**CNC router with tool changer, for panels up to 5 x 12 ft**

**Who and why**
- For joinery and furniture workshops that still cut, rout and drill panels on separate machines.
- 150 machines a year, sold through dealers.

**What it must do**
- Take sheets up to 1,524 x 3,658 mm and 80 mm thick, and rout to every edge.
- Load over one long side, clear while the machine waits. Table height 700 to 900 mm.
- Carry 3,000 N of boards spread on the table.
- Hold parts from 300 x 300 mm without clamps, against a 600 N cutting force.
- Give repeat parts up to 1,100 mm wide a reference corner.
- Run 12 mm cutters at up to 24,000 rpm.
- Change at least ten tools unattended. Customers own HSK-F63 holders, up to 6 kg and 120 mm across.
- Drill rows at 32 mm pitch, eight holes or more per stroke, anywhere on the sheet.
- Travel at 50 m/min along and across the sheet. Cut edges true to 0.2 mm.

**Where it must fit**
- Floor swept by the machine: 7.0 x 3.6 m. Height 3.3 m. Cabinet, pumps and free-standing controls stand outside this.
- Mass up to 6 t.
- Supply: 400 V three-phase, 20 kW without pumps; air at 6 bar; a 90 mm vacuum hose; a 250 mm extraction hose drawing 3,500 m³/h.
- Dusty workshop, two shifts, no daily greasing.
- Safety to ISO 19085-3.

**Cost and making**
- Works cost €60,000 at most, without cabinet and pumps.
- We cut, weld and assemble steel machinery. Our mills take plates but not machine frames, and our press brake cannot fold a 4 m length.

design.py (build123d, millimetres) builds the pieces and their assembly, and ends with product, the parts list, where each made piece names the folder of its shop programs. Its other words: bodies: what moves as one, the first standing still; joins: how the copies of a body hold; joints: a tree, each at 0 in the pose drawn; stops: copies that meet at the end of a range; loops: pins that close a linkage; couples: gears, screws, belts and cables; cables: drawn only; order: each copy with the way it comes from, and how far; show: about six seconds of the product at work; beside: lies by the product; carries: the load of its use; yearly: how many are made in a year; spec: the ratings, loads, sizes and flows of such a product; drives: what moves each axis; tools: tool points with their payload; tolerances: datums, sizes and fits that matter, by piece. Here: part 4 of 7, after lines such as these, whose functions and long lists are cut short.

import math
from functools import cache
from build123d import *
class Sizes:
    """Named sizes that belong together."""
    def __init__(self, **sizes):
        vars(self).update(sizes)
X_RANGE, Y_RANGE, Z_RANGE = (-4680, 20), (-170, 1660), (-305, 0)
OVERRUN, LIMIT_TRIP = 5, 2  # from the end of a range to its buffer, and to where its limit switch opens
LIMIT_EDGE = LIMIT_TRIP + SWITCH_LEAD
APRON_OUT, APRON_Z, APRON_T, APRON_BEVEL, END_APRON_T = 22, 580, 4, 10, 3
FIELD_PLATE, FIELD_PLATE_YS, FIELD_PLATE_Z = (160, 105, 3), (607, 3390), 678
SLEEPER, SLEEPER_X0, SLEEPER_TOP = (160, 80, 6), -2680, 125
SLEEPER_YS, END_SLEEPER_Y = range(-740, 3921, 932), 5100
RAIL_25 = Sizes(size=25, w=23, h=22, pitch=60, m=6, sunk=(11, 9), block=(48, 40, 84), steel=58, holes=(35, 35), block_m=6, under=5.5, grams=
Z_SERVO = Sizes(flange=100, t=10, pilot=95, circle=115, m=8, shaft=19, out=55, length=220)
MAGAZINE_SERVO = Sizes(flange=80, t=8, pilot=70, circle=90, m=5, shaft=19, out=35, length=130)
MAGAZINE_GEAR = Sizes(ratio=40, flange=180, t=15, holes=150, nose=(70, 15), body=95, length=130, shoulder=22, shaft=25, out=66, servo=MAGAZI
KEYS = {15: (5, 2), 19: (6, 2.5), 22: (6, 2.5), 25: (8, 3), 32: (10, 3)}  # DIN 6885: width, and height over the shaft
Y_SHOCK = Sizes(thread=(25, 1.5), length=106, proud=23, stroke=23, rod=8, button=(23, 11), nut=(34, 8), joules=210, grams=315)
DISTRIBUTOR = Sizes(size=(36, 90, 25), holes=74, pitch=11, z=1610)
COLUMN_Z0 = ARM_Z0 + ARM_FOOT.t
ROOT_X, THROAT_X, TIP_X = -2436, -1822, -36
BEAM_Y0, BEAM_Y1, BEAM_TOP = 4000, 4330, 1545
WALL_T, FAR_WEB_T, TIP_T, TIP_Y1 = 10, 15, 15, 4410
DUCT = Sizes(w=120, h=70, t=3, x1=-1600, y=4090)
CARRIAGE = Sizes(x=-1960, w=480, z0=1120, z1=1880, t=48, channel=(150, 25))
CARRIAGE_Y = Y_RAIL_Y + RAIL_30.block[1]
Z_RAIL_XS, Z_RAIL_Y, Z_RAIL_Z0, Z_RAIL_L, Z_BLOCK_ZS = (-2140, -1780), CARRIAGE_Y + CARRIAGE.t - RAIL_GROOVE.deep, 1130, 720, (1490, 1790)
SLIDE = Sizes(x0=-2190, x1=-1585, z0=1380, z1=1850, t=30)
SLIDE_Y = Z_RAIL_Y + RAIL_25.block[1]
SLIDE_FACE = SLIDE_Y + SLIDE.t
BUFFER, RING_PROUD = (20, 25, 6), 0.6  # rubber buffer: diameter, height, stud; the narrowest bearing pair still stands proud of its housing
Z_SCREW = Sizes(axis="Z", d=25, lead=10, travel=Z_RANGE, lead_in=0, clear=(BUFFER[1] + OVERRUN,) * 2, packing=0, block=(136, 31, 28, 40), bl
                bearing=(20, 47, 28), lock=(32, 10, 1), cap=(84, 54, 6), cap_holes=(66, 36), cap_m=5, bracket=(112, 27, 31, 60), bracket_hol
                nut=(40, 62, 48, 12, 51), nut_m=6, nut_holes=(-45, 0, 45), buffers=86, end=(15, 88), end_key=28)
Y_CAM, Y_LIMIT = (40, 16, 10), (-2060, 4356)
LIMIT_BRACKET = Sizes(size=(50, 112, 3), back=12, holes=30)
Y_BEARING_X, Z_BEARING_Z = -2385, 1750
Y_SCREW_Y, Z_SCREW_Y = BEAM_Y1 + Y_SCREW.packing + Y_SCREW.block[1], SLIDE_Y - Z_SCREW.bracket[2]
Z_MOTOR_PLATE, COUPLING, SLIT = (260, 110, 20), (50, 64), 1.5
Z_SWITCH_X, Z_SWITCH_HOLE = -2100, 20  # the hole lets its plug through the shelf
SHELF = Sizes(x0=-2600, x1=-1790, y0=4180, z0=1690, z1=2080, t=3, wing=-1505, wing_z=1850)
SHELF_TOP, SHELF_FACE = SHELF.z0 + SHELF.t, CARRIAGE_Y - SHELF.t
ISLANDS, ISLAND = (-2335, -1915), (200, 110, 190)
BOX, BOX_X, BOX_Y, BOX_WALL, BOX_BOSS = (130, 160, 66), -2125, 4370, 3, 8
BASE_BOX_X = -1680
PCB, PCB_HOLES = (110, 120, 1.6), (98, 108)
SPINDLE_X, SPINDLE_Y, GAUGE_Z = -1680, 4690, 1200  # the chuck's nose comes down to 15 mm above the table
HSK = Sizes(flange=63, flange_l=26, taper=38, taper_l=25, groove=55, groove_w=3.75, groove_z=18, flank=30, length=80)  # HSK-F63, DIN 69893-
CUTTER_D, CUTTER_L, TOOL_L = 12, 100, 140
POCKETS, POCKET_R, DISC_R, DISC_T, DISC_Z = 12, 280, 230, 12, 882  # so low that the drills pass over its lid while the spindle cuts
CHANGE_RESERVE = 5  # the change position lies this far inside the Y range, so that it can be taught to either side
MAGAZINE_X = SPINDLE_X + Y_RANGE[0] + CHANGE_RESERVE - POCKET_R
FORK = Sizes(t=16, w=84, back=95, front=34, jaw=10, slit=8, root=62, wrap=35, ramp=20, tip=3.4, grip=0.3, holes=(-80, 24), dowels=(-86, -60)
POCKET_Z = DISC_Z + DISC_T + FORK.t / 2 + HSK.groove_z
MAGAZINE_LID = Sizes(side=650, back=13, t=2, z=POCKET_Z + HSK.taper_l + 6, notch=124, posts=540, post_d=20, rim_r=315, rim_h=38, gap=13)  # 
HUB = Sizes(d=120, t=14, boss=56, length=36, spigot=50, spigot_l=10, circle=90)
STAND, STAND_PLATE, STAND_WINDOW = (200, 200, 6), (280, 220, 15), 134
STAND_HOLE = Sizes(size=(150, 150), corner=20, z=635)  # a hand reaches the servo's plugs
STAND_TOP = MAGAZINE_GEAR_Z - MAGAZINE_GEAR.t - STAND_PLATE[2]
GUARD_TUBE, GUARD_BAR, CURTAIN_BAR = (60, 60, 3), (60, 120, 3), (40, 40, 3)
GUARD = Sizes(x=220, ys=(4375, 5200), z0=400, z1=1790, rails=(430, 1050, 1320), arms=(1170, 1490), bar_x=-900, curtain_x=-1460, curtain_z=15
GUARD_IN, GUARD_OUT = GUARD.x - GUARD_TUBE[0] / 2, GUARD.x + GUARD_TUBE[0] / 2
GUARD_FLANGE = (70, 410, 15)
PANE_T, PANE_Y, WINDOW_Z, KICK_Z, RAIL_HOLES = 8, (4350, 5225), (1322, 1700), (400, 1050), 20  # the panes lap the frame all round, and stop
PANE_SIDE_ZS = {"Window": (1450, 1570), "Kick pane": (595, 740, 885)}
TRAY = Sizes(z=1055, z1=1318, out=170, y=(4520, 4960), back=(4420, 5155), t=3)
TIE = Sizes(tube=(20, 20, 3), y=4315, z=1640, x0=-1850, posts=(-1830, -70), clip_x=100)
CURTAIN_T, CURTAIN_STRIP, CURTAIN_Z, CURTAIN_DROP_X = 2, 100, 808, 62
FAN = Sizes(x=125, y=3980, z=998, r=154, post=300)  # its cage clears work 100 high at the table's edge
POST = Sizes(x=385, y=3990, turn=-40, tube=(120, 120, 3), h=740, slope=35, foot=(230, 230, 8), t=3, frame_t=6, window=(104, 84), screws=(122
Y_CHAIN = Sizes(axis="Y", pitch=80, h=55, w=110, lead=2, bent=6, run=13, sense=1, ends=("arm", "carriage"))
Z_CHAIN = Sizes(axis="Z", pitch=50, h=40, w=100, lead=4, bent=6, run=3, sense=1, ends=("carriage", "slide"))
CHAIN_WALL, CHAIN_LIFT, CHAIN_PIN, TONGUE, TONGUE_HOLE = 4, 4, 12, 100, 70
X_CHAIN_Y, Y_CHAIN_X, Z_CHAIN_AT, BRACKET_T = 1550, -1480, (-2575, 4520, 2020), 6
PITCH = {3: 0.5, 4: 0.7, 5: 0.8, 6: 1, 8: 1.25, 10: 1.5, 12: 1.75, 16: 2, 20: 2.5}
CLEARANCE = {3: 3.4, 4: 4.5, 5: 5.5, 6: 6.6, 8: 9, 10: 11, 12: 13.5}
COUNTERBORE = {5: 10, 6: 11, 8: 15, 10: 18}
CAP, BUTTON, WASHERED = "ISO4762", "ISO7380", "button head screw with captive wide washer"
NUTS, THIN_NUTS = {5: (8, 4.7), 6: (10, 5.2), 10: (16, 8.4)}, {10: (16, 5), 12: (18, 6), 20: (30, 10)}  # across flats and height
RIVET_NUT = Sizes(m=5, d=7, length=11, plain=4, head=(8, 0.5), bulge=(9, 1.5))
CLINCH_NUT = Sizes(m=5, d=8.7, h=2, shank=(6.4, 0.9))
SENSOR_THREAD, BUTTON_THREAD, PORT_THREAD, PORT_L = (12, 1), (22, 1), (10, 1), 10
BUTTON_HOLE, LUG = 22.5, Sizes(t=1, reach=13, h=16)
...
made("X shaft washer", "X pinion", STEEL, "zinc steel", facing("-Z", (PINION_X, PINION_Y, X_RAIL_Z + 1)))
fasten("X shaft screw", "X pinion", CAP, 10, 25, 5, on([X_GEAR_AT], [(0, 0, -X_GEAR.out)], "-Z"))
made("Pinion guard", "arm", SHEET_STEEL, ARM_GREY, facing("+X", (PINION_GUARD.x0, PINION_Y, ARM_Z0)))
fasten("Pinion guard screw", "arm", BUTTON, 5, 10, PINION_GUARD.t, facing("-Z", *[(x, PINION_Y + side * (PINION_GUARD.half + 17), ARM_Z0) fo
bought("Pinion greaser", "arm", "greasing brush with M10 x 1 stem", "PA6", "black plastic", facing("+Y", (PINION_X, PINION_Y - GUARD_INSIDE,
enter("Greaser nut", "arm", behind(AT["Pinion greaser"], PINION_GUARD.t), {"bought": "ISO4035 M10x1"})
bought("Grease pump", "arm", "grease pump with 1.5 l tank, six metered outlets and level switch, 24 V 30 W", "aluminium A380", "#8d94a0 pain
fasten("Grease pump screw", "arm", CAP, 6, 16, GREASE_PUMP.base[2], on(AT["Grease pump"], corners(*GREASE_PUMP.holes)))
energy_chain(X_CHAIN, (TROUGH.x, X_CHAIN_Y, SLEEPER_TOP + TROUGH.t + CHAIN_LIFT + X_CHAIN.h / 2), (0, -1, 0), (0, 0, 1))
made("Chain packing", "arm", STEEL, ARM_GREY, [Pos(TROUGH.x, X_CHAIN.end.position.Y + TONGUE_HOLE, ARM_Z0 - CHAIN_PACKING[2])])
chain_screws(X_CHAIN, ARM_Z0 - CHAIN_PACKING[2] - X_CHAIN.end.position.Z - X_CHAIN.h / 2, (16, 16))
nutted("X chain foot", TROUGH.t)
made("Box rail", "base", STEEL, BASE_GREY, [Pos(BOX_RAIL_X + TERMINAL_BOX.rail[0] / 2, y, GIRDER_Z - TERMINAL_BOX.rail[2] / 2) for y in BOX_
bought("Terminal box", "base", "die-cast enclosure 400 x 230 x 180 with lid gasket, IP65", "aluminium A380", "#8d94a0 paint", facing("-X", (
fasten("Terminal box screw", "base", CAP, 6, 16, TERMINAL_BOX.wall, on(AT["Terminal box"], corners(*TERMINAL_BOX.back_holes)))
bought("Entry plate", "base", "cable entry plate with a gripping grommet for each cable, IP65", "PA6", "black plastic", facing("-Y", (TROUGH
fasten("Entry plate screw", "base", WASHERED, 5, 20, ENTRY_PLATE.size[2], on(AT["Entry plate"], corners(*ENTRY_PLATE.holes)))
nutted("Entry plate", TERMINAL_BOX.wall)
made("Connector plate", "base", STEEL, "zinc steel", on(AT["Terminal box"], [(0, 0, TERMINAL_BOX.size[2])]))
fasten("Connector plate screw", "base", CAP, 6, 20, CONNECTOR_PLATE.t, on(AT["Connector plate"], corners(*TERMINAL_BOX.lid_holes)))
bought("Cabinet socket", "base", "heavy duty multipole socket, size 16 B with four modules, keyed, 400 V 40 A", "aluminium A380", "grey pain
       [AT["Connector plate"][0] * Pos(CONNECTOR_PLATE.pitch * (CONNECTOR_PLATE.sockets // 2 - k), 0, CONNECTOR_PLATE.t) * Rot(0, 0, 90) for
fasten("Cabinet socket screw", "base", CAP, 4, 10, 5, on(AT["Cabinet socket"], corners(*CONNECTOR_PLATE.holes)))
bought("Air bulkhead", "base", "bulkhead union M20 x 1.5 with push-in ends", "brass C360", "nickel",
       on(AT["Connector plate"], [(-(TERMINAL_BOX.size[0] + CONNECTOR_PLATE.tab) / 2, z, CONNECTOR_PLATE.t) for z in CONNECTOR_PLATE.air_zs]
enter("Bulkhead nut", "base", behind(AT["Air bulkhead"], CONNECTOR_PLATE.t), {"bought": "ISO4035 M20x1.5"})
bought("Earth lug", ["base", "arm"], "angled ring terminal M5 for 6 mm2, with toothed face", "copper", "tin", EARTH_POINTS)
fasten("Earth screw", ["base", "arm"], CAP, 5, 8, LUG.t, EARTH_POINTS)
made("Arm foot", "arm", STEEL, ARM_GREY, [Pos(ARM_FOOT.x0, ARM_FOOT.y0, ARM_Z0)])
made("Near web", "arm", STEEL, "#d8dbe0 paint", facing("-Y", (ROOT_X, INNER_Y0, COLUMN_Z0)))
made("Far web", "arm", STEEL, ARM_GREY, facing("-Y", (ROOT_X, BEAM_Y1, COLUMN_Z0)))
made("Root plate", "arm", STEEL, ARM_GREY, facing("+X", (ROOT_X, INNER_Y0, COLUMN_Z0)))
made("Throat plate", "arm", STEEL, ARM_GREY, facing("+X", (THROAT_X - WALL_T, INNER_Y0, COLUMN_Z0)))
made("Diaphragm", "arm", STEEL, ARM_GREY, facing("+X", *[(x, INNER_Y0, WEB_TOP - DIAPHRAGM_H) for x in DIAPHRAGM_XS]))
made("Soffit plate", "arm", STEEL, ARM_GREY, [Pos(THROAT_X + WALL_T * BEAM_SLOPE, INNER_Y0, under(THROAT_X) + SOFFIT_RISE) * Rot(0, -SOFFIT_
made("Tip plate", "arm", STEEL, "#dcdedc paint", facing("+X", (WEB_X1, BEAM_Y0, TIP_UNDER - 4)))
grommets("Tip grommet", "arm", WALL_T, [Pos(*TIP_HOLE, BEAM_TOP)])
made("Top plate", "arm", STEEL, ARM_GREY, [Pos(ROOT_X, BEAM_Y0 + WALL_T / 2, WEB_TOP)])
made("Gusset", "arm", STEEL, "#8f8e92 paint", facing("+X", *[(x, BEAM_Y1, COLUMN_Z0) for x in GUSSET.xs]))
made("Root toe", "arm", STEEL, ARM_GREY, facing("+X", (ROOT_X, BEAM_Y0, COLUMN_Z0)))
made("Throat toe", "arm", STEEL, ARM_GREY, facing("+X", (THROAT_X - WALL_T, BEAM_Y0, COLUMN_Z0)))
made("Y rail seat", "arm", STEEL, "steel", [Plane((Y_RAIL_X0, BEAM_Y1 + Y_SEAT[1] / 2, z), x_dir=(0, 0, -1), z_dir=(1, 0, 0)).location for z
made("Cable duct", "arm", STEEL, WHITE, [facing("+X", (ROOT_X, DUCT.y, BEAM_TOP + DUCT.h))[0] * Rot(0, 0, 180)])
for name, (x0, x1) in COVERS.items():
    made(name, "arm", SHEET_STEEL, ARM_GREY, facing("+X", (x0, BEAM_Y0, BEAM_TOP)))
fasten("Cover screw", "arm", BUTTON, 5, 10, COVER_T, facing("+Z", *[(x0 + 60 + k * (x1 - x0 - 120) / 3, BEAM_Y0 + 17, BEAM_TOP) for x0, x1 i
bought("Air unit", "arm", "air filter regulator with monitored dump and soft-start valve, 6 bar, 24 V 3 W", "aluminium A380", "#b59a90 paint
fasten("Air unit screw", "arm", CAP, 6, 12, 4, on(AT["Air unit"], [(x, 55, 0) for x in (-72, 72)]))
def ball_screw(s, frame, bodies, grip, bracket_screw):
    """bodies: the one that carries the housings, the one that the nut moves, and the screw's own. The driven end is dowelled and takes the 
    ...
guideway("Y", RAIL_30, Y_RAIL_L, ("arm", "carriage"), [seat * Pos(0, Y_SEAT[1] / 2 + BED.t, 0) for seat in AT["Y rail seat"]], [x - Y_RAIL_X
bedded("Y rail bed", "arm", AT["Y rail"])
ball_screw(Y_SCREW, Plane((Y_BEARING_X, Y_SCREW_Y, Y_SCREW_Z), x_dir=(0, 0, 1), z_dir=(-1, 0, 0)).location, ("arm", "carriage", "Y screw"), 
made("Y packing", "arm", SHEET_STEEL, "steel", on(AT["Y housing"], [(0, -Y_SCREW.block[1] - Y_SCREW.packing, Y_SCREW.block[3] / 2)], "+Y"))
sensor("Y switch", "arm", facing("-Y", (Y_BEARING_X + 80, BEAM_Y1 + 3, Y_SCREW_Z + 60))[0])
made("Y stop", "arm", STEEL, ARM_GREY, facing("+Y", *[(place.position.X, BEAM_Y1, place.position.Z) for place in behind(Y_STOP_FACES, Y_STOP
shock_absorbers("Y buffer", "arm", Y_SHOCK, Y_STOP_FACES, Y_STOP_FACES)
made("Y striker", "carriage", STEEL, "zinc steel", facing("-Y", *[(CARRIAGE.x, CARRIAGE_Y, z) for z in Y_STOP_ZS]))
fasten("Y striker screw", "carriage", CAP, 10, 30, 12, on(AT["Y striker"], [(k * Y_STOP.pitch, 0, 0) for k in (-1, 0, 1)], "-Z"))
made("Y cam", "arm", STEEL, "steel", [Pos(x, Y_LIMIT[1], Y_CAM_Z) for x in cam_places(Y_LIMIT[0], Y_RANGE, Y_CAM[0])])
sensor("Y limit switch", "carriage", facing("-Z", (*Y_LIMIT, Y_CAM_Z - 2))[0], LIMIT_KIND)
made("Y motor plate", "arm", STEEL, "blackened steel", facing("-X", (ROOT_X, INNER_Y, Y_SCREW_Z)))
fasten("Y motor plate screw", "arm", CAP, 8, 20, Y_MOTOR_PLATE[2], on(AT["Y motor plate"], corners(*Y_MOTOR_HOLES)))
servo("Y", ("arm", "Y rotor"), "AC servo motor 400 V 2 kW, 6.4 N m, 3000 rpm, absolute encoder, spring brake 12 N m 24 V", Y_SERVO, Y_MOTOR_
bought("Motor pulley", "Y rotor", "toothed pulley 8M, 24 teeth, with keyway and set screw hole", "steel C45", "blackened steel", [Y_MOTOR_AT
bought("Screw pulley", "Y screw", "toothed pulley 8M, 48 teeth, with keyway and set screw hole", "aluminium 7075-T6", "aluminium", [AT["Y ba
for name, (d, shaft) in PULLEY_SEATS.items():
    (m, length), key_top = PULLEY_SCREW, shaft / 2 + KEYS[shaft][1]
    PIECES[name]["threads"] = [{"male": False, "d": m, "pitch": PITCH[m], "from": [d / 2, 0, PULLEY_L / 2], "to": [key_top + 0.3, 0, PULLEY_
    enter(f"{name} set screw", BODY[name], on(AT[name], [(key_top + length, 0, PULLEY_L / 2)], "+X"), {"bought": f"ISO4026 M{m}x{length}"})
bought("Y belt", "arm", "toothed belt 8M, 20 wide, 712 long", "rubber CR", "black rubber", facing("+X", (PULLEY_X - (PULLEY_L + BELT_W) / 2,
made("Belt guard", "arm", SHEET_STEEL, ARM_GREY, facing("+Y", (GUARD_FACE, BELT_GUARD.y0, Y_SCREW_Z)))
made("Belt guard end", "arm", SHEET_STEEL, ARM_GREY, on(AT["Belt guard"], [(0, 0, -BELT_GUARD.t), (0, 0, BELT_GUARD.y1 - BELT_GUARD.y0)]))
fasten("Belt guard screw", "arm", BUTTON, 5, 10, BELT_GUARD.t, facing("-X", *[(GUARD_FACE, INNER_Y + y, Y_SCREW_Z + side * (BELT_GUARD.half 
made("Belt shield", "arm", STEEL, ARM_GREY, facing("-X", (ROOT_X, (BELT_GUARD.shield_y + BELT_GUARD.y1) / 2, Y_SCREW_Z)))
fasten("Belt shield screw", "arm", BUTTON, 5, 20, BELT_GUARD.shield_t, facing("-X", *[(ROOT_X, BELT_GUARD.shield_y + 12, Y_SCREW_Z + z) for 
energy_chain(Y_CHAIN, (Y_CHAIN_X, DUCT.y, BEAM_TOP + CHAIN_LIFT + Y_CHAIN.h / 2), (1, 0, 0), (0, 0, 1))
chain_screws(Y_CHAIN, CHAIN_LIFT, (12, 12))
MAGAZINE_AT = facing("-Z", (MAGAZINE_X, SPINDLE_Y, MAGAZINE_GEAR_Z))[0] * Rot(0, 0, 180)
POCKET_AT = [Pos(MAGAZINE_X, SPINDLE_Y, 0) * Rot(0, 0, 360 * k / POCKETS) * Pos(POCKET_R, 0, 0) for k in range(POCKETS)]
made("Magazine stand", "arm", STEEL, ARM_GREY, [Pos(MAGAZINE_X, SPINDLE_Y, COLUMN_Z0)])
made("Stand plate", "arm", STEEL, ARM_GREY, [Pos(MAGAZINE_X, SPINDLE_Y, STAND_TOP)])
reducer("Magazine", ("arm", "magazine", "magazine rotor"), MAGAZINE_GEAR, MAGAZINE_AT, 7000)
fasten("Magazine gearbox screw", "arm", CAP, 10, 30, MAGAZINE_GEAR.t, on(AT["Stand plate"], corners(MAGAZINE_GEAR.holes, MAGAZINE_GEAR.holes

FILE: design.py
servo("Magazine", ("arm", "magazine rotor"), "AC servo motor 400 V 750 W, 2.4 N m, 3000 rpm, absolute encoder", MAGAZINE_SERVO, MAGAZINE_AT * Pos(0, 0, MAGAZINE_GEAR.length), 2900)
takes("Magazine gearbox", "Magazine servo screw")
made("Magazine hub", "magazine", "steel C45", "blackened steel", [Pos(MAGAZINE_X, SPINDLE_Y, DISC_Z) * Rot(0, 0, 180)])
made("Magazine shaft washer", "magazine", STEEL, "zinc steel", [Pos(MAGAZINE_X, SPINDLE_Y, DISC_Z + HUB.spigot_l)], folder="x_shaft_washer")
fasten("Magazine shaft screw", "magazine", CAP, 10, 25, 6, on([MAGAZINE_AT], [(0, 0, -MAGAZINE_GEAR.out)], "-Z"))
takes("Magazine gearbox output", "Magazine shaft screw")
made("Magazine disc", "magazine", ALUMINIUM, "aluminium", AT["Magazine hub"])
fasten("Disc screw", "magazine", CAP, 8, 25, DISC_T, on(AT["Magazine hub"], ring(HUB.circle, 6)))
made("Tool fork", "magazine", "acetal (POM)", "black plastic", on(POCKET_AT, [(0, 0, DISC_Z + DISC_T)]))
fasten("Fork screw", "magazine", WASHERED, 5, 25, FORK.t, on(AT["Tool fork"], [(FORK.holes[0], side * FORK.holes[1], 0) for side in (-1, 1)]))
dowelled("Fork dowel", "magazine", 6, 20, on(AT["Tool fork"], [(x, 0, 0) for x in FORK.dowels]))
# Lid and rim keep the chips off the tapers; the rim also bars every fork but the one at the change position.
made("Magazine lid", "arm", SHEET_STEEL, "#8f8e92 paint", [Pos(MAGAZINE_X, SPINDLE_Y, MAGAZINE_LID.z)])
made("Magazine rim", "arm", SHEET_STEEL, "#8f8e92 paint", on(AT["Magazine lid"], [(0, 0, -MAGAZINE_LID.rim_h)]))
LID_POST_L = MAGAZINE_LID.z - COLUMN_Z0
made("Lid post", "arm", STEEL, ARM_GREY, on(AT["Magazine lid"], corners(MAGAZINE_LID.posts, MAGAZINE_LID.posts, -LID_POST_L)))
fasten("Magazine lid screw", "arm", WASHERED, 5, 12, MAGAZINE_LID.t, on(AT["Lid post"], [(0, 0, LID_POST_L)]))
MAGAZINE_SWITCH_X = MAGAZINE_X - STAND_PLATE[0] / 2 + 18
sensor("Magazine switch", "arm", facing("-Z", (MAGAZINE_SWITCH_X, SPINDLE_Y, DISC_Z - 2))[0])
SPINDLE_AT = Pos(SPINDLE_X, SPINDLE_Y, GAUGE_Z)
TOOL_BODIES = ["spindle"] + ["magazine"] * (POCKETS - 1)  # the first pocket's tool is in the spindle
TOOL_WHAT = "preset tool: collet chuck HSK-F63, ER 40, with a 12 x 100 carbide router cutter"
bought("Tool holder", TOOL_BODIES, TOOL_WHAT, "steel C45", "steel", [SPINDLE_AT, *on(POCKET_AT[1:], [(0, 0, POCKET_Z)])])
bought("Cutter", TOOL_BODIES, TOOL_WHAT, "tool steel O1", "steel", on(AT["Tool holder"], [(0, 0, -TOOL_L)]))


@cache
def make_magazine_stand():
    with BuildPart() as part:
        box_tube(STAND, STAND_TOP - COLUMN_Z0)
        window("Magazine stand", facing("-Y", (MAGAZINE_X, SPINDLE_Y - STAND[1] / 2, STAND_HOLE.z)), *STAND_HOLE.size, STAND[2], STAND_HOLE.corner)
    return part.part


@cache
def make_stand_plate():
    with BuildPart() as part:
        pad(STAND_PLATE, 10)
        window("Stand plate", [AT["Stand plate"][0] * Pos(0, 0, STAND_PLATE[2])], STAND_WINDOW - 20, STAND_WINDOW, STAND_PLATE[2])
        bore("Stand plate", [AT["Magazine switch"][0] * Pos(0, 0, 92)], SENSOR_THREAD[0], 92)
        tapped("Stand plate", "Magazine gearbox screw", through=STAND_PLATE[2])
    return part.part


def hub_profile():
    return [(HUB.boss / 2, -HUB.length), (HUB.boss / 2, -HUB.t), (HUB.d / 2, -HUB.t), (HUB.d / 2, 0), (HUB.spigot / 2 - 0.03, 0),
            (HUB.spigot / 2 - 0.03, HUB.spigot_l - LEAD_IN), (HUB.spigot / 2 - 0.03 - LEAD_IN, HUB.spigot_l)]


@cache
def make_magazine_hub():
    with BuildPart() as part:
        turned((0, -HUB.length), *hub_profile(), (0, HUB.spigot_l))
        keyed_bore(MAGAZINE_GEAR.shaft, -HUB.length, HUB.spigot_l)
        tapped("Magazine hub", "Disc screw", through=HUB.t)
    return part.part


@cache
def make_magazine_disc():
    with BuildPart() as part:
        rod(2 * DISC_R, 0, DISC_T)
        rod(HUB.spigot, 0, DISC_T, CUT)
        bore("Magazine disc", [AT["Magazine switch"][0] * Rot(180, 0, 0) * Pos(0, 0, DISC_T + 2)], 18, DISC_T)  # the index mark
        cleared("Magazine disc", "Disc screw")
        tapped("Magazine disc", "Fork screw", through=DISC_T)
        reamed("Magazine disc", "Fork dowel", through=DISC_T)
    return part.part


FLANK, FORK_R = math.tan(math.radians(HSK.flank)), HSK.groove / 2 - FORK.grip
FORK_LIP, FORK_BEVEL = Vector(0, FORK_R).rotate(Axis.Z, -FORK.wrap), (FORK.t - FORK.tip) / 2 / FLANK


def fork_mouth(x, back=0):
    """Half the width of the lead-in at x; back: how far from the rib's tip it is measured."""
    ramp = math.radians(FORK.ramp)
    return FORK_LIP.Y + (x - FORK_LIP.X) * math.tan(ramp) + back / math.cos(ramp)


def fork_outline():
    """A stiff tongue behind the tool, and a slit beside each springy jaw."""
    f, lead = FORK, [(x, fork_mouth(x)) for x in (0, FORK.front)]
    with BuildSketch() as outline:
        with Locations((-f.back, 0)):
            RectangleRounded(f.back + f.front, f.w, 3, align=(Align.MIN, Align.CENTER))
        Circle(FORK_R, mode=CUT)
        Polygon(*[(x, -y) for x, y in lead], *reversed(lead), align=None, mode=CUT)
        with Locations(*[(-(f.root + f.slit / 2) / 2, side * (f.w / 2 - f.jaw - f.slit / 2)) for side in (-1, 1)]):
            SlotCenterToCenter(f.root - f.slit / 2, f.slit, mode=CUT)
    return outline.sketch


@cache
def make_tool_fork():
    """A 60 degree rib enters the holder's groove. Each jaw springs 5 mm aside, and its lip then presses the holder back onto the tongue."""
    f, outline = FORK, fork_outline()
    rib = [(FORK_BEVEL, 0), (0, (f.t - f.tip) / 2), (0, (f.t + f.tip) / 2), (FORK_BEVEL, f.t)]
    with BuildPart() as part:
        extrude(outline, amount=f.t, dir=(0, 0, 1))
        turned((0, 0), *[(FORK_R + back, z) for back, z in rib], (0, f.t), mode=CUT)
        for x in (0, f.front):
            with BuildSketch(Plane.YZ.offset(x)):
                Polygon(*[(fork_mouth(x, back), z) for back, z in rib], *[(-fork_mouth(x, back), z) for back, z in reversed(rib)], align=None)
        loft(ruled=True, mode=CUT)
        bore("Tool fork", AT["Fork screw"][:2], CLEARANCE[5], f.t)
        reamed("Tool fork", "Fork dowel", through=f.t)
    return part.part

@cache
def make_magazine_lid():
    lid = MAGAZINE_LID
    with BuildPart() as part:
        with BuildSketch():
            with Locations((-lid.back, 0)):
                RectangleRounded(lid.side, lid.side, (lid.side - lid.posts) / 2)
            with Locations((lid.side / 2, 0)):
                SlotCenterToCenter(lid.side - 2 * POCKET_R + 2 * (CHANGE_RESERVE + OVERRUN + Y_SHOCK.stroke), lid.notch, mode=CUT)
        extrude(amount=lid.t)
        cleared("Magazine lid", "Magazine lid screw")
    return part.part


@cache
def make_magazine_rim():
    lid = MAGAZINE_LID
    with BuildPart() as part:
        with BuildSketch(Plane.XZ.rotated((0, 0, lid.gap))):
            with Locations((lid.rim_r, 0)):
                Rectangle(lid.t, lid.rim_h, align=(Align.MIN, Align.MIN))
        revolve(axis=Axis.Z, revolution_arc=360 - 2 * lid.gap)
    return part.part


@cache
def make_lid_post():
    with BuildPart() as part:
        rod(MAGAZINE_LID.post_d, 0, LID_POST_L)
        tapped("Lid post", "Magazine lid screw")
    return part.part


def taper_r(z):
    return HSK.taper / 2 - z / 20


@cache
def make_tool_holder():
    rim, root, top = HSK.flange / 2, HSK.groove / 2, HSK.taper_l
    flank = [(rim, HSK.groove_w / 2 + (rim - root) * FLANK), (root, HSK.groove_w / 2)]
    groove = [*[(r, -HSK.groove_z - z) for r, z in flank], *[(r, z - HSK.groove_z) for r, z in reversed(flank)]]
    with BuildPart() as part:
        turned((CUTTER_D / 2, -HSK.length), (26, -HSK.length), (rim, 5 - HSK.length), (rim, -55), (25, -55), (25, -HSK.flange_l), (rim, -HSK.flange_l), *groove, (rim, 0),
               (taper_r(0), 0), (taper_r(top - 1), top - 1), (taper_r(top) - 1, top), (14, top), (14, 4), (0, 4), (0, CUTTER_L - TOOL_L), (CUTTER_D / 2, CUTTER_L - TOOL_L))
    return part.part


@cache
def make_cutter():
    """Two straight flutes."""
    with BuildPart() as part:
        rod(CUTTER_D, 0, CUTTER_L)
        for side in (-1, 1):
            slab((0, side * CUTTER_D), (side * 2, side * CUTTER_D), (0, 42), CUT)
    return part.part


# ================================================================ guard: a tube frame on the beam's tip, with panes and strip curtains

GUARD_SPAN, GUARD_Y0, FLANGE_X = GUARD.ys[1] - GUARD.ys[0] - GUARD_TUBE[1], GUARD.ys[0] + GUARD_TUBE[1] / 2, TIP_X + GUARD_FLANGE[2]
FASCIA_Z, GUARD_MID = GUARD.z1 - GUARD_BAR[1] / 2, sum(GUARD.arms) / 2
CURTAIN_TOP = GUARD.curtain_z + CURTAIN_BAR[1] / 2
made("Guard flange", "arm", STEEL, WHITE, facing("+X", (TIP_X, GUARD.ys[0], GUARD_MID)))
fasten("Guard screw", "arm", CAP, 10, 30, GUARD_FLANGE[2], on(AT["Guard flange"], [(0, z, 0) for z in (-95, -32, 32, 95)]))
made("Guard arm", "arm", STEEL, WHITE, facing("+X", *[(FLANGE_X, GUARD.ys[0], z) for z in GUARD.arms]))
made("Guard upright", "arm", STEEL, WHITE, [Pos(GUARD.x, y, GUARD.z0) for y in GUARD.ys])
bought("Tube plug", "arm", "ribbed tube plug 60 x 60", "LDPE", "#d8d8da plastic", [Pos(GUARD.x, y, GUARD.z1) for y in GUARD.ys])
made("Guard rail", "arm", STEEL, WHITE, facing("+Y", *[(GUARD.x, GUARD_Y0, z) for z in GUARD.rails]))
made("Fascia", "arm", STEEL, WHITE, facing("+Y", (GUARD.x, GUARD_Y0, FASCIA_Z)))
made("Top bar", "arm", STEEL, WHITE, facing("+X", (GUARD.bar_x, GUARD.ys[1], FASCIA_Z)))
made("Curtain bar", "arm", STEEL, "#9b9896 paint", facing("+X", (GUARD.curtain_x, GUARD.ys[1], GUARD.curtain_z)))
made("Drop tube", "arm", STEEL, "#9b9896 paint", [Pos(GUARD.bar_x + 30, GUARD.ys[1], CURTAIN_TOP)])
made("Mast", "arm", STEEL, WHITE, [Pos(GUARD.curtain_x + 30, GUARD.ys[1], CURTAIN_TOP)])
made("Bar post", "arm", STEEL, "#9b9896 paint", [Pos(GUARD.bar_x + 30, GUARD.ys[1] - (GUARD_BAR[0] + CURTAIN_BAR[1]) / 2, GUARD.z1 - GUARD_BAR[1])])
bought("Work lamp", "arm", "LED work lamp 24 V 8 W", "aluminium A380", "black paint", facing("+X", (GUARD.curtain_x + 50, GUARD.ys[1], GUARD.mast - 30)), grams=300, threads=[thread(True, *SENSOR_THREAD, 0, -10)])
enter("Lamp nut", "arm", behind(AT["Work lamp"], CURTAIN_BAR[2]), {"bought": "ISO4035 M12x1"})
bought("Signal tower", "arm", "LED signal tower with foot, 24 V 3 W", "PC", "#77749a plastic", [Pos(40, GUARD.ys[1], GUARD.z1)], grams=250)
fasten("Signal tower screw", "arm", WASHERED, 5, 16, 4, on(AT["Signal tower"], [(x, 0, 0) for x in (-34, 34)]))
PANE_YS = [sum(PANE_Y) / 2 + 170 * k for k in range(-2, 3)]
LOW_RAIL, MID_RAIL, TOP_RAIL = GUARD.rails
made("Window", "arm", "PC", "#3a3a44 plastic", facing("+X", (GUARD_OUT, sum(PANE_Y) / 2, sum(WINDOW_Z) / 2)))
made("Kick pane", "arm", "PC", "#333438 plastic", facing("+X", (GUARD_OUT, sum(PANE_Y) / 2, sum(KICK_Z) / 2)))
made("Tray", "arm", SHEET_STEEL, WHITE, facing("+Y", (GUARD_OUT, TRAY.back[0], TRAY.z)))
for name, t, zs in (("Window", PANE_T, (TOP_RAIL + RAIL_HOLES, WINDOW_Z[1] - 18)), ("Kick pane", PANE_T, (LOW_RAIL + RAIL_HOLES, MID_RAIL - RAIL_HOLES)), ("Tray", TRAY.t, (MID_RAIL + RAIL_HOLES, TOP_RAIL - RAIL_HOLES))):
    spots = [(y, z) for y in PANE_YS for z in zs] + [(y, z) for z in PANE_SIDE_ZS.get(name, ()) for y in GUARD.ys]
    fasten(f"{name} screw", "arm", WASHERED, 5, 20 if name in PANE_SIDE_ZS else 16, t, facing("+X", *[(GUARD_OUT, y, z) for y, z in spots]))
push_button("Guard stop button", "arm", "emergency stop button, two break contacts", "#d8352a", [Pos(GUARD_OUT + 110, TRAY.y[0] + 60, TRAY.z + TRAY.t)])
BUTTON_WALLS = {"Field button": FIELD_PLATE[2] + APRON_T, "Start button": POST.t, "Reset button": POST.t, "Pedestal stop button": POST.t, "Guard stop button": TRAY.t}
bought("Button ring", [body for name in BUTTON_WALLS for body in BODY[name]], "ring nut for a 22 mm button", "PA6", "black plastic",
       [place for name, wall in BUTTON_WALLS.items() for place in behind(AT[name], wall)], threads=[thread(False, *BUTTON_THREAD, 0, 6)])
bought("Pendant", "arm", "hand pendant with enabling switch, in its holster, 24 V", "ABS", "#c8a62c plastic", [Pos(GUARD_OUT + 55, 4820, TRAY.z)], grams=700)
fasten("Pendant screw", "arm", BUTTON, 5, 16, TRAY.t, on(AT["Pendant"], [(0, y, 0) for y in (-30, 30)]))
takes("Pendant", "Pendant screw")
bought("Fan", "arm", "caged fan 300 with bracket, 230 V 45 W", "steel DC01", "#3e3a38 paint", facing("-Y", (FAN.x, FAN.y, FAN.z)), grams=2600)
FAN_POST_TOP = FAN.z - 12
made("Fan post", "arm", STEEL, WHITE, facing("-Y", (GUARD.x, GUARD.ys[0] - GUARD_TUBE[1] / 2, FAN_POST_TOP - CURTAIN_BAR[1] / 2)))
fasten("Fan screw", "arm", WASHERED, 5, 16, 5, facing("+Z", *[(GUARD.x, FAN.y + y, FAN_POST_TOP) for y in (105, 145)]))
made("Tie post", "arm", STEEL, "#8a7f78 paint", [Pos(x, TIE.y, BEAM_TOP) for x in TIE.posts])
made("Tie rail", "arm", STEEL, "#8a7f78 paint", facing("+X", (TIE.x0, TIE.y, TIE.z)))
bought("Cord clip", "arm", "spring clip for a 20 mm tube, with a cord hook", "PA6", "#c0504a plastic", [Pos(TIE.clip_x, TIE.y, TIE.z)])
TIE_FACE, FAR_CURTAIN_Y = TIE.y + TIE.tube[0] / 2, GUARD.ys[1] - CURTAIN_BAR[0] / 2
# Each curtain: its left and right edge, and the height of its screws at each.
CURTAINS = {"Side curtain": (TIP_X + 3, GUARD_IN - 2, TIE.z, TIE.z), "Beam curtain": (-640, TIP_X - 18, under(-640) + 12, under(TIP_X - 18) + 12),
            "Far curtain": (-1300, GUARD_IN - 2, GUARD.curtain_z, GUARD.curtain_z)}
# Two plies of coated aramid fabric, as ISO 19085-3 asks: the strips of the second ply, which lies on the frame, cover the slits of the first.
for (name, (x0, x1, z0, z1)), side, y, count, length, colour in zip(CURTAINS.items(), (1, 1, -1), (TIE_FACE, BEAM_Y1, FAR_CURTAIN_Y), (3, 4, 8), (16, 12, 16), ("#85888c", "#7c808c", "#3c3a3a")):
    for piece, ply in ((name, 1.5), (f"{name} ply", 0.5)):
        made(piece, "arm", "fabric", f"{colour} rubber", facing("-Y", (x0, y + (side * ply + 0.5) * CURTAIN_T, CURTAIN_Z)))
    shares = [(25 + k * (x1 - x0 - 50) / (count - 1)) / (x1 - x0) for k in range(count)]
    fasten(f"{name} screw", "arm", WASHERED, 5, length, 2 * CURTAIN_T, facing("+Y" if side > 0 else "-Y", *[(x0 + share * (x1 - x0), y, z0 + share * (z1 - z0)) for share in shares]))
# The screws that go into rivet nuts, each with the tubes in which its nuts sit.
UPRIGHTS = ["Guard upright-1", "Guard upright-2"]
RIVETED = {"Window screw": ["Guard rail-3", "Fascia-1"] * 5 + UPRIGHTS * 2, "Kick pane screw": ["Guard rail-1", "Guard rail-2"] * 5 + UPRIGHTS * 3, "Tray screw": ["Guard rail-2", "Guard rail-3"] * 5,
           "Fan screw": ["Fan post-1"] * 2, "Signal tower screw": ["Top bar-1"] * 2, "Far curtain screw": ["Curtain bar-1"] * 8, "Side curtain screw": ["Tie rail-1"] * 3}
bought("Rivet nut", "arm", "knurled rivet nut M5, small head", "cold-heading steel C10C", "zinc steel", [place for name in RIVETED for place in SCREWS[name].faces], set=True,
       threads=[thread(False, RIVET_NUT.m, PITCH[RIVET_NUT.m], -RIVET_NUT.plain, -RIVET_NUT.length)])

GUARD_ARM_L, UPRIGHT_L, TOP_BAR_L, CURTAIN_BAR_L = GUARD_IN - FLANGE_X, GUARD.z1 - GUARD.z0, GUARD_IN - GUARD.bar_x, GUARD_IN - GUARD.curtain_x
DROP_L, MAST_L, TIE_POST_L, TIE_L = GUARD.z1 - GUARD_BAR[1] - CURTAIN_TOP, GUARD.mast - CURTAIN_TOP, TIE.z - TIE.tube[1] / 2 - BEAM_TOP, GUARD_IN - TIE.x0


def rivet_holes(piece, name):
    bore(piece, SCREWS[name].faces, RIVET_NUT.d, GUARD_TUBE[2])


@cache
def make_guard_flange():
    with BuildPart() as part:
        pad(GUARD_FLANGE)
        cleared("Guard flange", "Guard screw")
    return part.part


@cache
def make_guard_arm():
    return make_tube(GUARD_TUBE, GUARD_ARM_L)


@cache
def make_guard_upright():
    with BuildPart() as part:
        box_tube(GUARD_TUBE, UPRIGHT_L)
        for name in PANE_SIDE_ZS:
            rivet_holes("Guard upright", f"{name} screw")
    return part.part


@cache
def make_fan_post():
    with BuildPart() as part:
        box_tube(CURTAIN_BAR, FAN.post)
        rivet_holes("Fan post", "Fan screw")
    return part.part


@cache
def make_bar_post():
    return make_tube(CURTAIN_BAR, GUARD.post)


@cache
def make_cord_clip():
    half = TIE.tube[0] / 2
    with BuildPart() as part:
        slab((-10, 10), (-half - 4, half - 2), (-half - 4, half + 4))
        slab((-10, 10), (-half, half), (-half, half), CUT)
        slab((-8, 8), (-half - 4, -2), (half, 105))
    return part.part


@cache
def make_tube_plug():
    """Its ribs are a millimetre larger when free; drawn as the tube bends them back."""
    w, h, wall = GUARD_TUBE
    inner = (w - 2 * wall, h - 2 * wall)
    with BuildPart() as part:
        pad((w, h, 4), 1.5 * wall)
        with BuildSketch():
            RectangleRounded(*[side - 4 for side in inner], 2)
        extrude(amount=-15)
        with BuildSketch(*[Plane.XY.offset(z) for z in (-5, -10, -15)]):
            RectangleRounded(*[side + 0.04 for side in inner], 3)
        extrude(amount=1.5)
        with BuildSketch():
            RectangleRounded(*[side - 8 for side in inner], 1)
        extrude(amount=-15, mode=CUT)
    return part.part

@cache
def make_guard_rail():
    """All three rails take the same holes."""
    with BuildPart() as part:
        box_tube(GUARD_TUBE, GUARD_SPAN)
        hole(facing("-X", *[(-GUARD_TUBE[0] / 2, z, y - GUARD_Y0) for y in PANE_YS for z in (-RAIL_HOLES, RAIL_HOLES)]), RIVET_NUT.d, GUARD_TUBE[2])
    return part.part


@cache
def make_fascia():
    with BuildPart() as part:
        box_tube(GUARD_BAR, GUARD_SPAN)
        rivet_holes("Fascia", "Window screw")
    return part.part


@cache
def make_top_bar():
    with BuildPart() as part:
        box_tube(GUARD_BAR, TOP_BAR_L)
        rivet_holes("Top bar", "Signal tower screw")
    return part.part


@cache
def make_curtain_bar():
    with BuildPart() as part:
        box_tube(CURTAIN_BAR, CURTAIN_BAR_L)
        rivet_holes("Curtain bar", "Far curtain screw")
    return part.part


@cache
def make_drop_tube():
    return make_tube(CURTAIN_BAR, DROP_L)


@cache
def make_mast():
    with BuildPart() as part:
        box_tube(CURTAIN_BAR, MAST_L)
        bore("Mast", AT["Work lamp"], SENSOR_THREAD[0], CURTAIN_BAR[2])
    return part.part


@cache
def make_work_lamp():
    with BuildPart() as part:
        turned((0, -10), (SENSOR_THREAD[0] / 2, -10), (SENSOR_THREAD[0] / 2, 0), (16, 0), (16, 12), (38, 30), (38, 62), (0, 66))
    return part.part


@cache
def make_signal_tower():
    with BuildPart() as part:
        pad((92, 48, 4), 10)
        turned((0, 0), (22, 0), (22, 70), (19, 72), (19, 78), (22, 80), (22, 130), (19, 132), (19, 138), (22, 140), (22, 190), (12, 205), (0, 205))
        cleared("Signal tower", "Signal tower screw")
    return part.part


def make_pane(name, zs):
    with BuildPart() as part:
        pad((PANE_Y[1] - PANE_Y[0], zs[1] - zs[0], PANE_T), 8)
        cleared(name, f"{name} screw")
    return part.part


@cache
def make_window():
    return make_pane("Window", WINDOW_Z)


@cache
def make_kick_pane():
    return make_pane("Kick pane", KICK_Z)


@cache
def make_tray():
    t, length = TRAY.t, TRAY.back[1] - TRAY.back[0]
    with BuildPart() as part:
        folded([(-t / 2, TRAY.z1 - TRAY.z), (-t / 2, t / 2), (-TRAY.out, t / 2)], t, length)
        for zs in ((0, TRAY.y[0] - TRAY.back[0]), (TRAY.y[1] - TRAY.back[0], length)):
            slab((-TRAY.out, -30), (0, t), zs, CUT)
        bore("Tray", AT["Guard stop button"], BUTTON_HOLE, t)
        cleared("Tray", "Tray screw", "Pendant screw")
    return part.part


@cache
def make_pendant():
    with BuildPart() as part:
        slab((-28, 28), (-45, 45), (-110, 0))
        with BuildSketch(Plane.YZ):
            with Locations((0, -165)):
                RectangleRounded(110, 150, 25)
        extrude(amount=36, both=True)
        with Locations(*facing("+X", (36, 0, -190))):
            Cylinder(30, 14, align=UP)
        tapped("Pendant", "Pendant screw")
    return part.part


def make_fan_cage():
    r = FAN.r
    with BuildPart() as part:
        turned((0, 52), (0.6 * r, 48), (r - 6, 26), (r, 0), (r - 6, -26), (0.6 * r, -44), (0, -46))
        turned((0, 49), (0.6 * r, 45), (r - 9, 24), (r - 3, 0), (r - 9, -24), (0.6 * r, -41), (0, -43), mode=CUT)
        with BuildSketch() as gaps:
            with PolarLocations(0, 24):
                for r0, r1 in ((36, 0.6 * r - 3), (0.6 * r + 3, r - 12)):
                    Polygon((r0, 2 - 0.13 * r0), (r1, 2 - 0.13 * r1), (r1, 0.13 * r1 - 2), (r0, 0.13 * r0 - 2), align=None)
        extrude(gaps.sketch, amount=60, both=True, mode=CUT)
    return part.part


@cache
def make_fan():
    r, reach, cage = FAN.r, GUARD.x - FAN.x, make_fan_cage()
    with BuildPart() as part:
        rod(64, -90, 25)
        with PolarLocations(0.48 * r, 3):
            Cylinder(0.38 * r, 2, rotation=(18, 0, 0))
        slab((0, reach + 15), (-12, 12), (-85, -65))
        slab((reach - 15, reach + 15), (-12, -7), (-160, -65))
        cleared("Fan", "Fan screw")
        add(cage)
    return part.part


@cache
def make_tie_post():
    return make_tube(TIE.tube, TIE_POST_L)


@cache
def make_tie_rail():
    with BuildPart() as part:
        box_tube(TIE.tube, TIE_L)
        rivet_holes("Tie rail", "Side curtain screw")
    return part.part


def make_curtain(name, ply=False):
    """Slit into strips, which hang lower in front of the table."""
    x0, x1, z0, z1 = CURTAINS[name]
    w, drop, low = x1 - x0, CURTAIN_DROP_X - x0, GUARD.z0 - CURTAIN_Z
    hem = [(drop, 0), (drop, low), (w, low)] if drop < w else [(w, 0)]
    with BuildPart() as part:
        plate([(0, 0), *hem, (w, z1 + 15 - CURTAIN_Z), (0, z0 + 15 - CURTAIN_Z)], CURTAIN_T)
        for x in range(min(drop, w - CURTAIN_STRIP) + ply * CURTAIN_STRIP // 2, 40, -CURTAIN_STRIP):
            slab((x - CURTAIN_T, x), (low, z0 - 50 - CURTAIN_Z), (0, CURTAIN_T), CUT)
        cleared(f"{name} ply" if ply else name, f"{name} screw")
    return part.part


# ================================================================ carriage, and the Z axis on it

made("Carriage plate", "carriage", ALUMINIUM, "aluminium", facing("+Y", (CARRIAGE.x, CARRIAGE_Y, CARRIAGE.z0)))
guideway("Z", RAIL_25, Z_RAIL_L, ("carriage", "slide"), [Pos(x, Z_RAIL_Y, Z_RAIL_Z0) for x in Z_RAIL_XS], [z - Z_RAIL_Z0 for z in Z_BLOCK_ZS], 25, 25, 18)
ball_screw(Z_SCREW, Pos(CARRIAGE.x, Z_SCREW_Y, Z_BEARING_Z), ("carriage", "slide", "Z screw"), 18, 35)
buffers("Z buffer", "carriage", BUFFER, on(AT["Z housing"], [(side * Z_SCREW.buffers / 2, 0, 0) for side in (-1, 1)], "-Z"))
CHANNEL_FLOOR, CARRIAGE_X0, CARRIAGE_MID = CARRIAGE_Y + CARRIAGE.t - CARRIAGE.channel[1], CARRIAGE.x - CARRIAGE.w / 2, CARRIAGE_Y + CARRIAGE.t / 2
sensor("Z switch", "carriage", facing("-Y", (Z_SWITCH_X, SLIDE_Y - 2, SLIDE.z1 + Z_RANGE[1] + LIMIT_EDGE))[0], "normally closed home and limit switch")
SWITCH_SEATS = {"X switch": COLUMN_Z0 - AT["X switch"][0].position.Z, "Y switch": FAR_WEB_T + 3, "Z switch": AT["Z switch"][0].position.Y - CARRIAGE_Y - CARRIAGE.t - THIN_NUTS[12][1],
                "Magazine switch": AT["Magazine switch"][0].position.Z - STAND_TOP - STAND_PLATE[2] - THIN_NUTS[12][1],
                "X limit switch": COLUMN_Z0 - AT["X limit switch"][0].position.Z}  # from the sensing face to the nut that locks its gap
enter("Switch nut", [BODY[name][0] for name in SWITCH_SEATS], [AT[name][0] * Pos(0, 0, z) for name, z in SWITCH_SEATS.items()], {"bought": "ISO4035 M12x1"})
# The lower Z block opens the Z limit switch; at the top the slide's edge opens the home switch, which is the limit there.
Z_LIMIT = (Z_RAIL_XS[0] - RAIL_25.block[0] / 2 - 2, Z_RAIL_Y + RAIL_25.h, Z_BLOCK_ZS[0] - RAIL_25.steel / 2 + Z_RANGE[0] - LIMIT_EDGE)
sensor("Z limit switch", "carriage", facing("-X", Z_LIMIT)[0], LIMIT_KIND)
made("Limit bracket", "carriage", SHEET_STEEL, "zinc steel", [*facing("-Z", (Y_LIMIT[0], CARRIAGE_MID, CARRIAGE.z0)), facing("-X", (CARRIAGE_X0, CARRIAGE_MID, Z_LIMIT[2]))[0] * Rot(0, 0, 90)])
fasten("Limit bracket screw", "carriage", CAP, 6, 16, LIMIT_BRACKET.size[2], on(AT["Limit bracket"], [(side * LIMIT_BRACKET.holes / 2, 0, 0) for side in (-1, 1)]))
LIMIT_REACHES = (CARRIAGE_MID - Y_LIMIT[1], Z_LIMIT[1] - CARRIAGE_MID)
LIMIT_SEATS = [bracket * Pos(0, reach, LIMIT_BRACKET.size[2]) for bracket, reach in zip(AT["Limit bracket"], LIMIT_REACHES)]
enter("Limit nut", "carriage", LIMIT_SEATS + behind(LIMIT_SEATS, LIMIT_BRACKET.size[2]), {"bought": "ISO4035 M12x1"})
bought("Grease distributor", ["carriage", "slide"], "progressive grease distributor, six outlets", "steel C45", "zinc steel",
       [*facing("-Y", (CARRIAGE.x - 130, CARRIAGE_Y, DISTRIBUTOR.z)), *facing("+Y", (SLIDE.x0 + 25, SLIDE_FACE, DISTRIBUTOR.z))])
for axis, body, place in zip("YZ", BODY["Grease distributor"], AT["Grease distributor"]):
    fasten(f"{axis} distributor screw", body, CAP, 6, 35, DISTRIBUTOR.size[2], on([place], [(0, side * DISTRIBUTOR.holes / 2, 0) for side in (-1, 1)]))
made("Z motor plate", "carriage", ALUMINIUM, "aluminium", [Pos(CARRIAGE.x, CARRIAGE_Y + Z_MOTOR_PLATE[1] / 2, CARRIAGE.z1)])
fasten("Z motor plate screw", "carriage", CAP, 8, 35, Z_MOTOR_PLATE[2], facing("+Z", *[(CARRIAGE.x + x, CARRIAGE_MID, CARRIAGE.z1) for x in (-115, -92, 92, 115)]))
# Reamed through both plates while a mandrel in the motor's pilot centres it on the screw.
dowelled("Z motor dowel", "carriage", *Z_SCREW.dowel[:2], facing("+Z", *[(CARRIAGE.x + x, (CARRIAGE_Y + CHANNEL_FLOOR) / 2, CARRIAGE.z1) for x in (-68, 68)]))
Z_MOTOR_Z, Z_PILOT_Y = CARRIAGE.z1 + Z_MOTOR_PLATE[2], Z_SCREW_Y - CARRIAGE_Y - Z_MOTOR_PLATE[1] / 2
servo("Z", ("carriage", "Z screw"), "AC servo motor 400 V 1.5 kW, 4.8 N m, 3000 rpm, absolute encoder, holding brake 9 N m 24 V", Z_SERVO, Pos(CARRIAGE.x, Z_SCREW_Y, Z_MOTOR_Z) * Rot(0, 0, -90), 6000)
bought("Z coupling", "Z screw", "bellows coupling 30 N m with slit clamping hubs", "aluminium 7075-T6", "aluminium", [Pos(CARRIAGE.x, Z_SCREW_Y, Z_BEARING_Z + Z_SCREW.end[1] - Z_SCREW.end_key)])
fasten("Coupling screw", "Z screw", CAP, 5, 20, 9, on(AT["Z coupling"], [(-SLIT / 2, 16.5, z) for z in (9, COUPLING[1] - 9)], "+X"))
takes("Z coupling", "Coupling screw")

made("Shelf", "carriage", SHEET_STEEL, "#d6d2ce paint", facing("+X", (SHELF.x0, CARRIAGE_Y, SHELF.z0)))
fasten("Shelf screw", "carriage", BUTTON, 6, 16, SHELF.t, facing("-Y", *[(CARRIAGE.x + x, CARRIAGE_Y, z) for x in (-140, 140) for z in (SHELF.z0 + 35, CARRIAGE.z1 - 50)]))
bought("Valve island", "carriage", "valve island, 12 solenoid valves 24 V 1 W, IO-Link", "PA6-GF30", "#23263a plastic", [Pos(x, SHELF.y0 + 115, SHELF_TOP) for x in ISLANDS], grams=2400)
fasten("Island screw", "carriage", CAP, 5, 12, 5, on(AT["Valve island"], corners(140, ISLAND[1] + 20)))
bought("Head regulator", "carriage", "pressure regulator with gauge and pressure switch, 24 V", "aluminium A380", "#c08a68 paint", [Pos(SHELF.x0 + 95, SHELF.y0 + 40, SHELF_TOP)], grams=600)
fasten("Regulator screw", "carriage", CAP, 5, 12, 5, on(AT["Head regulator"], [(x, 0, 0) for x in (-42, 42)]))
Y_BRACKET_Z = Y_CHAIN.end.position.Z + Y_CHAIN.h / 2 + CHAIN_LIFT
Y_BRACKET_X = Y_CHAIN.end.position.X - TONGUE_HOLE
made("Y chain bracket", "carriage", STEEL, "#d6d2ce paint", facing("+X", (Y_BRACKET_X - 30, SHELF_FACE, Y_BRACKET_Z)))
fasten("Y bracket screw", "carriage", BUTTON, 6, 10, SHELF.t, facing("+Y", *[(Y_BRACKET_X, SHELF_FACE, Y_BRACKET_Z + z) for z in (35, 85)]))
energy_chain(Z_CHAIN, Z_CHAIN_AT, (0, 0, 1), (1, 0, 0))
chain_screws(Z_CHAIN, CHAIN_LIFT, (12, 12))
Z_FOOT_X, Z_HEAD_X = Z_CHAIN_AT[0] - Z_CHAIN.h / 2 - CHAIN_LIFT, Z_CHAIN.end.position.X + Z_CHAIN.h / 2 + CHAIN_LIFT
Z_FOOT_Z = Z_CHAIN_AT[2] - TONGUE_HOLE
made("Z chain bracket", "carriage", STEEL, "#d6d2ce paint", [Pos(Z_FOOT_X, CARRIAGE_Y, Z_FOOT_Z - 30)])
fasten("Z bracket screw", "carriage", BUTTON, 6, 10, SHELF.t, facing("-Y", *[(Z_FOOT_X + x, CARRIAGE_Y, Z_FOOT_Z) for x in (35, 85)]))

# Two junction boxes with the same board: one gathers the head's switches, the other the table's.
BOXES = [*facing("-Y", (BOX_X, BOX_Y, SHELF_TOP + BOX[1] / 2)), *facing("-Y", (BASE_BOX_X, SLEEPER_YS[3] + 50, SLEEPER_TOP + BOX[1] / 2))]
BOX_BODIES, BOX_WHAT, PCB_Z = ["carriage", "base"], "die-cast junction box 130 x 160 x 70 with lid", BOX_WALL + BOX_BOSS
bought("Junction box", BOX_BODIES, BOX_WHAT, "aluminium A380", "#8d94a0 paint", BOXES)
bought("Box lid", BOX_BODIES, BOX_WHAT + " and gasket", "aluminium A380", "#8d94a0 paint", on(BOXES, [(0, 0, BOX[2])]))
made("Sensor board", BOX_BODIES, "FR4", "green", on(BOXES, [(0, 0, PCB_Z)]))
fasten("Board screw", [body for body in BOX_BODIES for _ in range(4)], CAP, 3, 8, PCB[2], on(BOXES, corners(*PCB_HOLES, PCB_Z)))
fasten("Lid screw", [body for body in BOX_BODIES for _ in range(4)], CAP, 4, 12, 4, on(BOXES, corners(BOX[0] - 14, BOX[1] - 14, BOX[2])))
for name, body, box in zip(("Head box screw", "Base box screw"), BOX_BODIES, BOXES):
    fasten(name, body, CAP, 5, 12, 5, on([box], [(x, -BOX[1] / 2, BOX[2] + 18) for x in (-40, 40)], "+Y"))
takes("Junction box", "Board screw")
takes("Junction box", "Lid screw")
ENTRY = Sizes(z=48, slot=(100, 13), hole=8)
BOX_GLANDS = [(12 * (k - 3.5), BOX[1] / 2, ENTRY.z) for k in range(8)]
bought("Box grommet", BOX_BODIES, "rubber cable entry strip with eight membranes", "rubber EPDM", "black rubber", on(BOXES, [(0, BOX[1] / 2, ENTRY.z)], "+Y"))
SHELF_FACES = [place for name in ("Island screw", "Regulator screw", "Head box screw") for place in SCREWS[name].faces]
enter("Clinch nut", "carriage", behind(SHELF_FACES, SHELF.t), {"bought": f"CLINCH M{CLINCH_NUT.m}"})


@cache
def make_carriage_plate():
    c = CARRIAGE
    with BuildPart() as part:
        slab((-c.w / 2, c.w / 2), (0, c.z1 - c.z0), (0, c.t))
        slab((-c.channel[0] / 2, c.channel[0] / 2), (0, c.z1 - c.z0), (c.t - c.channel[1], c.t), CUT)
        rail_grooves("Carriage plate", "Z rail", RAIL_25, c.z1 - c.z0)
        cleared("Carriage plate", "Y block screw", "Y nut bracket screw", "Y striker screw", sunk=c.t)
        tapped("Carriage plate", "Z rail screw", "Z motor plate screw", "Shelf screw", "Limit bracket screw", "Y distributor screw")
        reamed("Carriage plate", "Z housing dowel")
        reamed("Carriage plate", "Z motor dowel", DOWEL_FLOOR)  # in the jig, the reamer goes to the floor
        tapped("Carriage plate", "Z housing screw", through=c.t)
        bore("Carriage plate", [AT["Z switch"][0] * Pos(0, 0, 92)], SENSOR_THREAD[0], 92)
    return part.part


@cache
def make_limit_bracket():
    (w, length, t), back = LIMIT_BRACKET.size, LIMIT_BRACKET.back
    with BuildPart() as part:
        with BuildSketch():
            with Locations((0, length / 2 - back)):
                RectangleRounded(w, length, 5)
        extrude(amount=t)
        hole(facing("+Z", *[(0, reach, t) for reach in LIMIT_REACHES]), SENSOR_THREAD[0] + 0.5, t)
        cleared("Limit bracket", "Limit bracket screw")
    return part.part


@cache
def make_z_motor_plate():
    with BuildPart() as part:
        pad(Z_MOTOR_PLATE, 6)
        hole([Pos(0, Z_PILOT_Y, Z_MOTOR_PLATE[2])], Z_SERVO.pilot, Z_MOTOR_PLATE[2])
        chamfer(part.edges(Select.LAST).filter_by(GeomType.CIRCLE).sort_by(Axis.Z)[-1], LEAD_IN)
        cleared("Z motor plate", "Z motor plate screw")
        tapped("Z motor plate", "Z servo screw", through=Z_MOTOR_PLATE[2])
        located("Z motor plate", "Z motor dowel")
    return part.part


@cache
def make_z_coupling():
    (d, length), seat = COUPLING, Z_MOTOR_Z - Z_SERVO.out - AT["Z coupling"][0].position.Z
    with BuildPart() as part:
        folds = [(d / 2 - 5 * (k % 2), 20 + 3 * k) for k in range(9)]
        turned((0, 0), (d / 2, 0), *folds, (d / 2, length), (0, length))
        keyed_bore(Z_SCREW.end[0], 0, Z_SCREW.end_key)
        rod(Z_SERVO.shaft, seat, length, CUT)
        slab((-KEYS[Z_SERVO.shaft][0] / 2, KEYS[Z_SERVO.shaft][0] / 2), (0, -Z_SERVO.shaft / 2 - KEYS[Z_SERVO.shaft][1] - 0.3), (seat, length), CUT)
        for zs in ((0, 19), (length - 19, length)):
            slab((-SLIT / 2, SLIT / 2), (0, d / 2), zs, CUT)
        tapped("Z coupling", "Coupling screw", through=d / 2)
        bore("Z coupling", AT["Coupling screw"], CLEARANCE[5], SCREWS["Coupling screw"].grip)
        bore("Z coupling", [place * Pos(0, 0, d / 2) for place in AT["Coupling screw"]], COUNTERBORE[5] - 1, d / 2)
    return part.part


@cache
def make_shelf():
    """Its back wall runs on as a chip shield beside the slide."""
    s, length, h = SHELF, SHELF.wing - SHELF.x0, SHELF.z1 - SHELF.z0
    end, wing = s.x1 - s.x0, s.wing_z - s.z0
    with BuildPart() as part:
        folded([(s.y0 - CARRIAGE_Y, s.t / 2), (-s.t / 2, s.t / 2), (-s.t / 2, h)], s.t, length)
        slab((s.y0 - CARRIAGE_Y, 0), (0, 20), (end, length), CUT)
        with BuildSketch(Plane.YZ) as trim:
            Polygon((h, end), (h, length), (wing - 50, length), (wing, length - 50), (60, end + 70), (60, end), align=None)
        extrude(trim.sketch, amount=2 * s.t, both=True, mode=CUT)
        window("Shelf", facing("+Y", (s.x0 + 130, CARRIAGE_Y, s.z0 + 120)), 200, 130, s.t)
        cleared("Shelf", "Shelf screw", "Y bracket screw", "Z bracket screw")
        bore("Shelf", SHELF_FACES, CLINCH_NUT.shank[0], s.t)
        bore("Shelf", [AT["Z switch"][0] * Pos(0, 0, 92)], Z_SWITCH_HOLE, 92)
    return part.part


@cache
def make_valve_island():
    w, deep, h = ISLAND
    with BuildPart() as part:
        slab((-w / 2, w / 2), (-deep / 2 - 20, deep / 2 + 20), (0, 5))
        slab((-w / 2, w / 2), (-deep / 2, deep / 2), (5, 60))
        with GridLocations(w / 12, 0, 12, 1):
            Box(w / 12 - 3, deep - 16, h, align=UP)
        with Locations(*facing("-Y", *[(w / 12 * (k - 5.5), -deep / 2, 38) for k in range(12)])):
            Cylinder(6, 8, align=UP)
        cleared("Valve island", "Island screw")
    return part.part


@cache
def make_head_regulator():
    with BuildPart() as part:
        pad((104, 50, 5))
        slab((-28, 28), (-25, 25), (5, 70))
        turned((0, 70), (22, 70), (22, 95), (17, 98), (17, 130), (0, 132))
        with Locations(*facing("-Y", (0, -25, 42))):
            Cylinder(22, 14, align=UP)
        cleared("Head regulator", "Regulator screw")
    return part.part


@cache
def make_y_chain_bracket():
    t = BRACKET_T
    with BuildPart() as part:
        folded([(DUCT.y - Y_CHAIN.w / 2 - SHELF_FACE, t / 2), (-t / 2, t / 2), (-t / 2, 105)], t, 60)
        tapped("Y chain bracket", "Y bracket screw", "Y chain head screw", through=t)
    return part.part


@cache
def make_z_chain_bracket():
    t = BRACKET_T
    with BuildPart() as part:
        folded([(105, t / 2), (-t / 2, t / 2), (-t / 2, Z_CHAIN_AT[1] + Z_CHAIN.w / 2 - CARRIAGE_Y)], t, 60)
        tapped("Z chain bracket", "Z bracket screw", "Z chain foot screw", through=t)
    return part.part


@cache
def make_junction_box():
    w, h, deep = BOX
    with BuildPart() as part:
        pad(BOX, 7)
        with BuildSketch(Plane.XY.offset(BOX_WALL)):
            RectangleRounded(w - 2 * BOX_WALL, h - 2 * BOX_WALL, 4)
            with Locations(*corners(w - 14, h - 14)):
                Circle(6, mode=CUT)
        extrude(amount=deep, mode=CUT)
        with Locations(*corners(*PCB_HOLES, BOX_WALL)):
            Cylinder(4, BOX_BOSS, align=UP)
        slab((-52, 52), (-h / 2, 2.5 - h / 2), (deep - 5, deep + 28))
        slab((-52, 52), (-h / 2, 5 - h / 2), (deep + 9, deep + 28))
        window("Junction box", AT["Box grommet"][:1], *ENTRY.slot, BOX_WALL, 5)
        tapped("Junction box", "Board screw", "Lid screw")
        cleared("Junction box", "Head box screw")
    return part.part
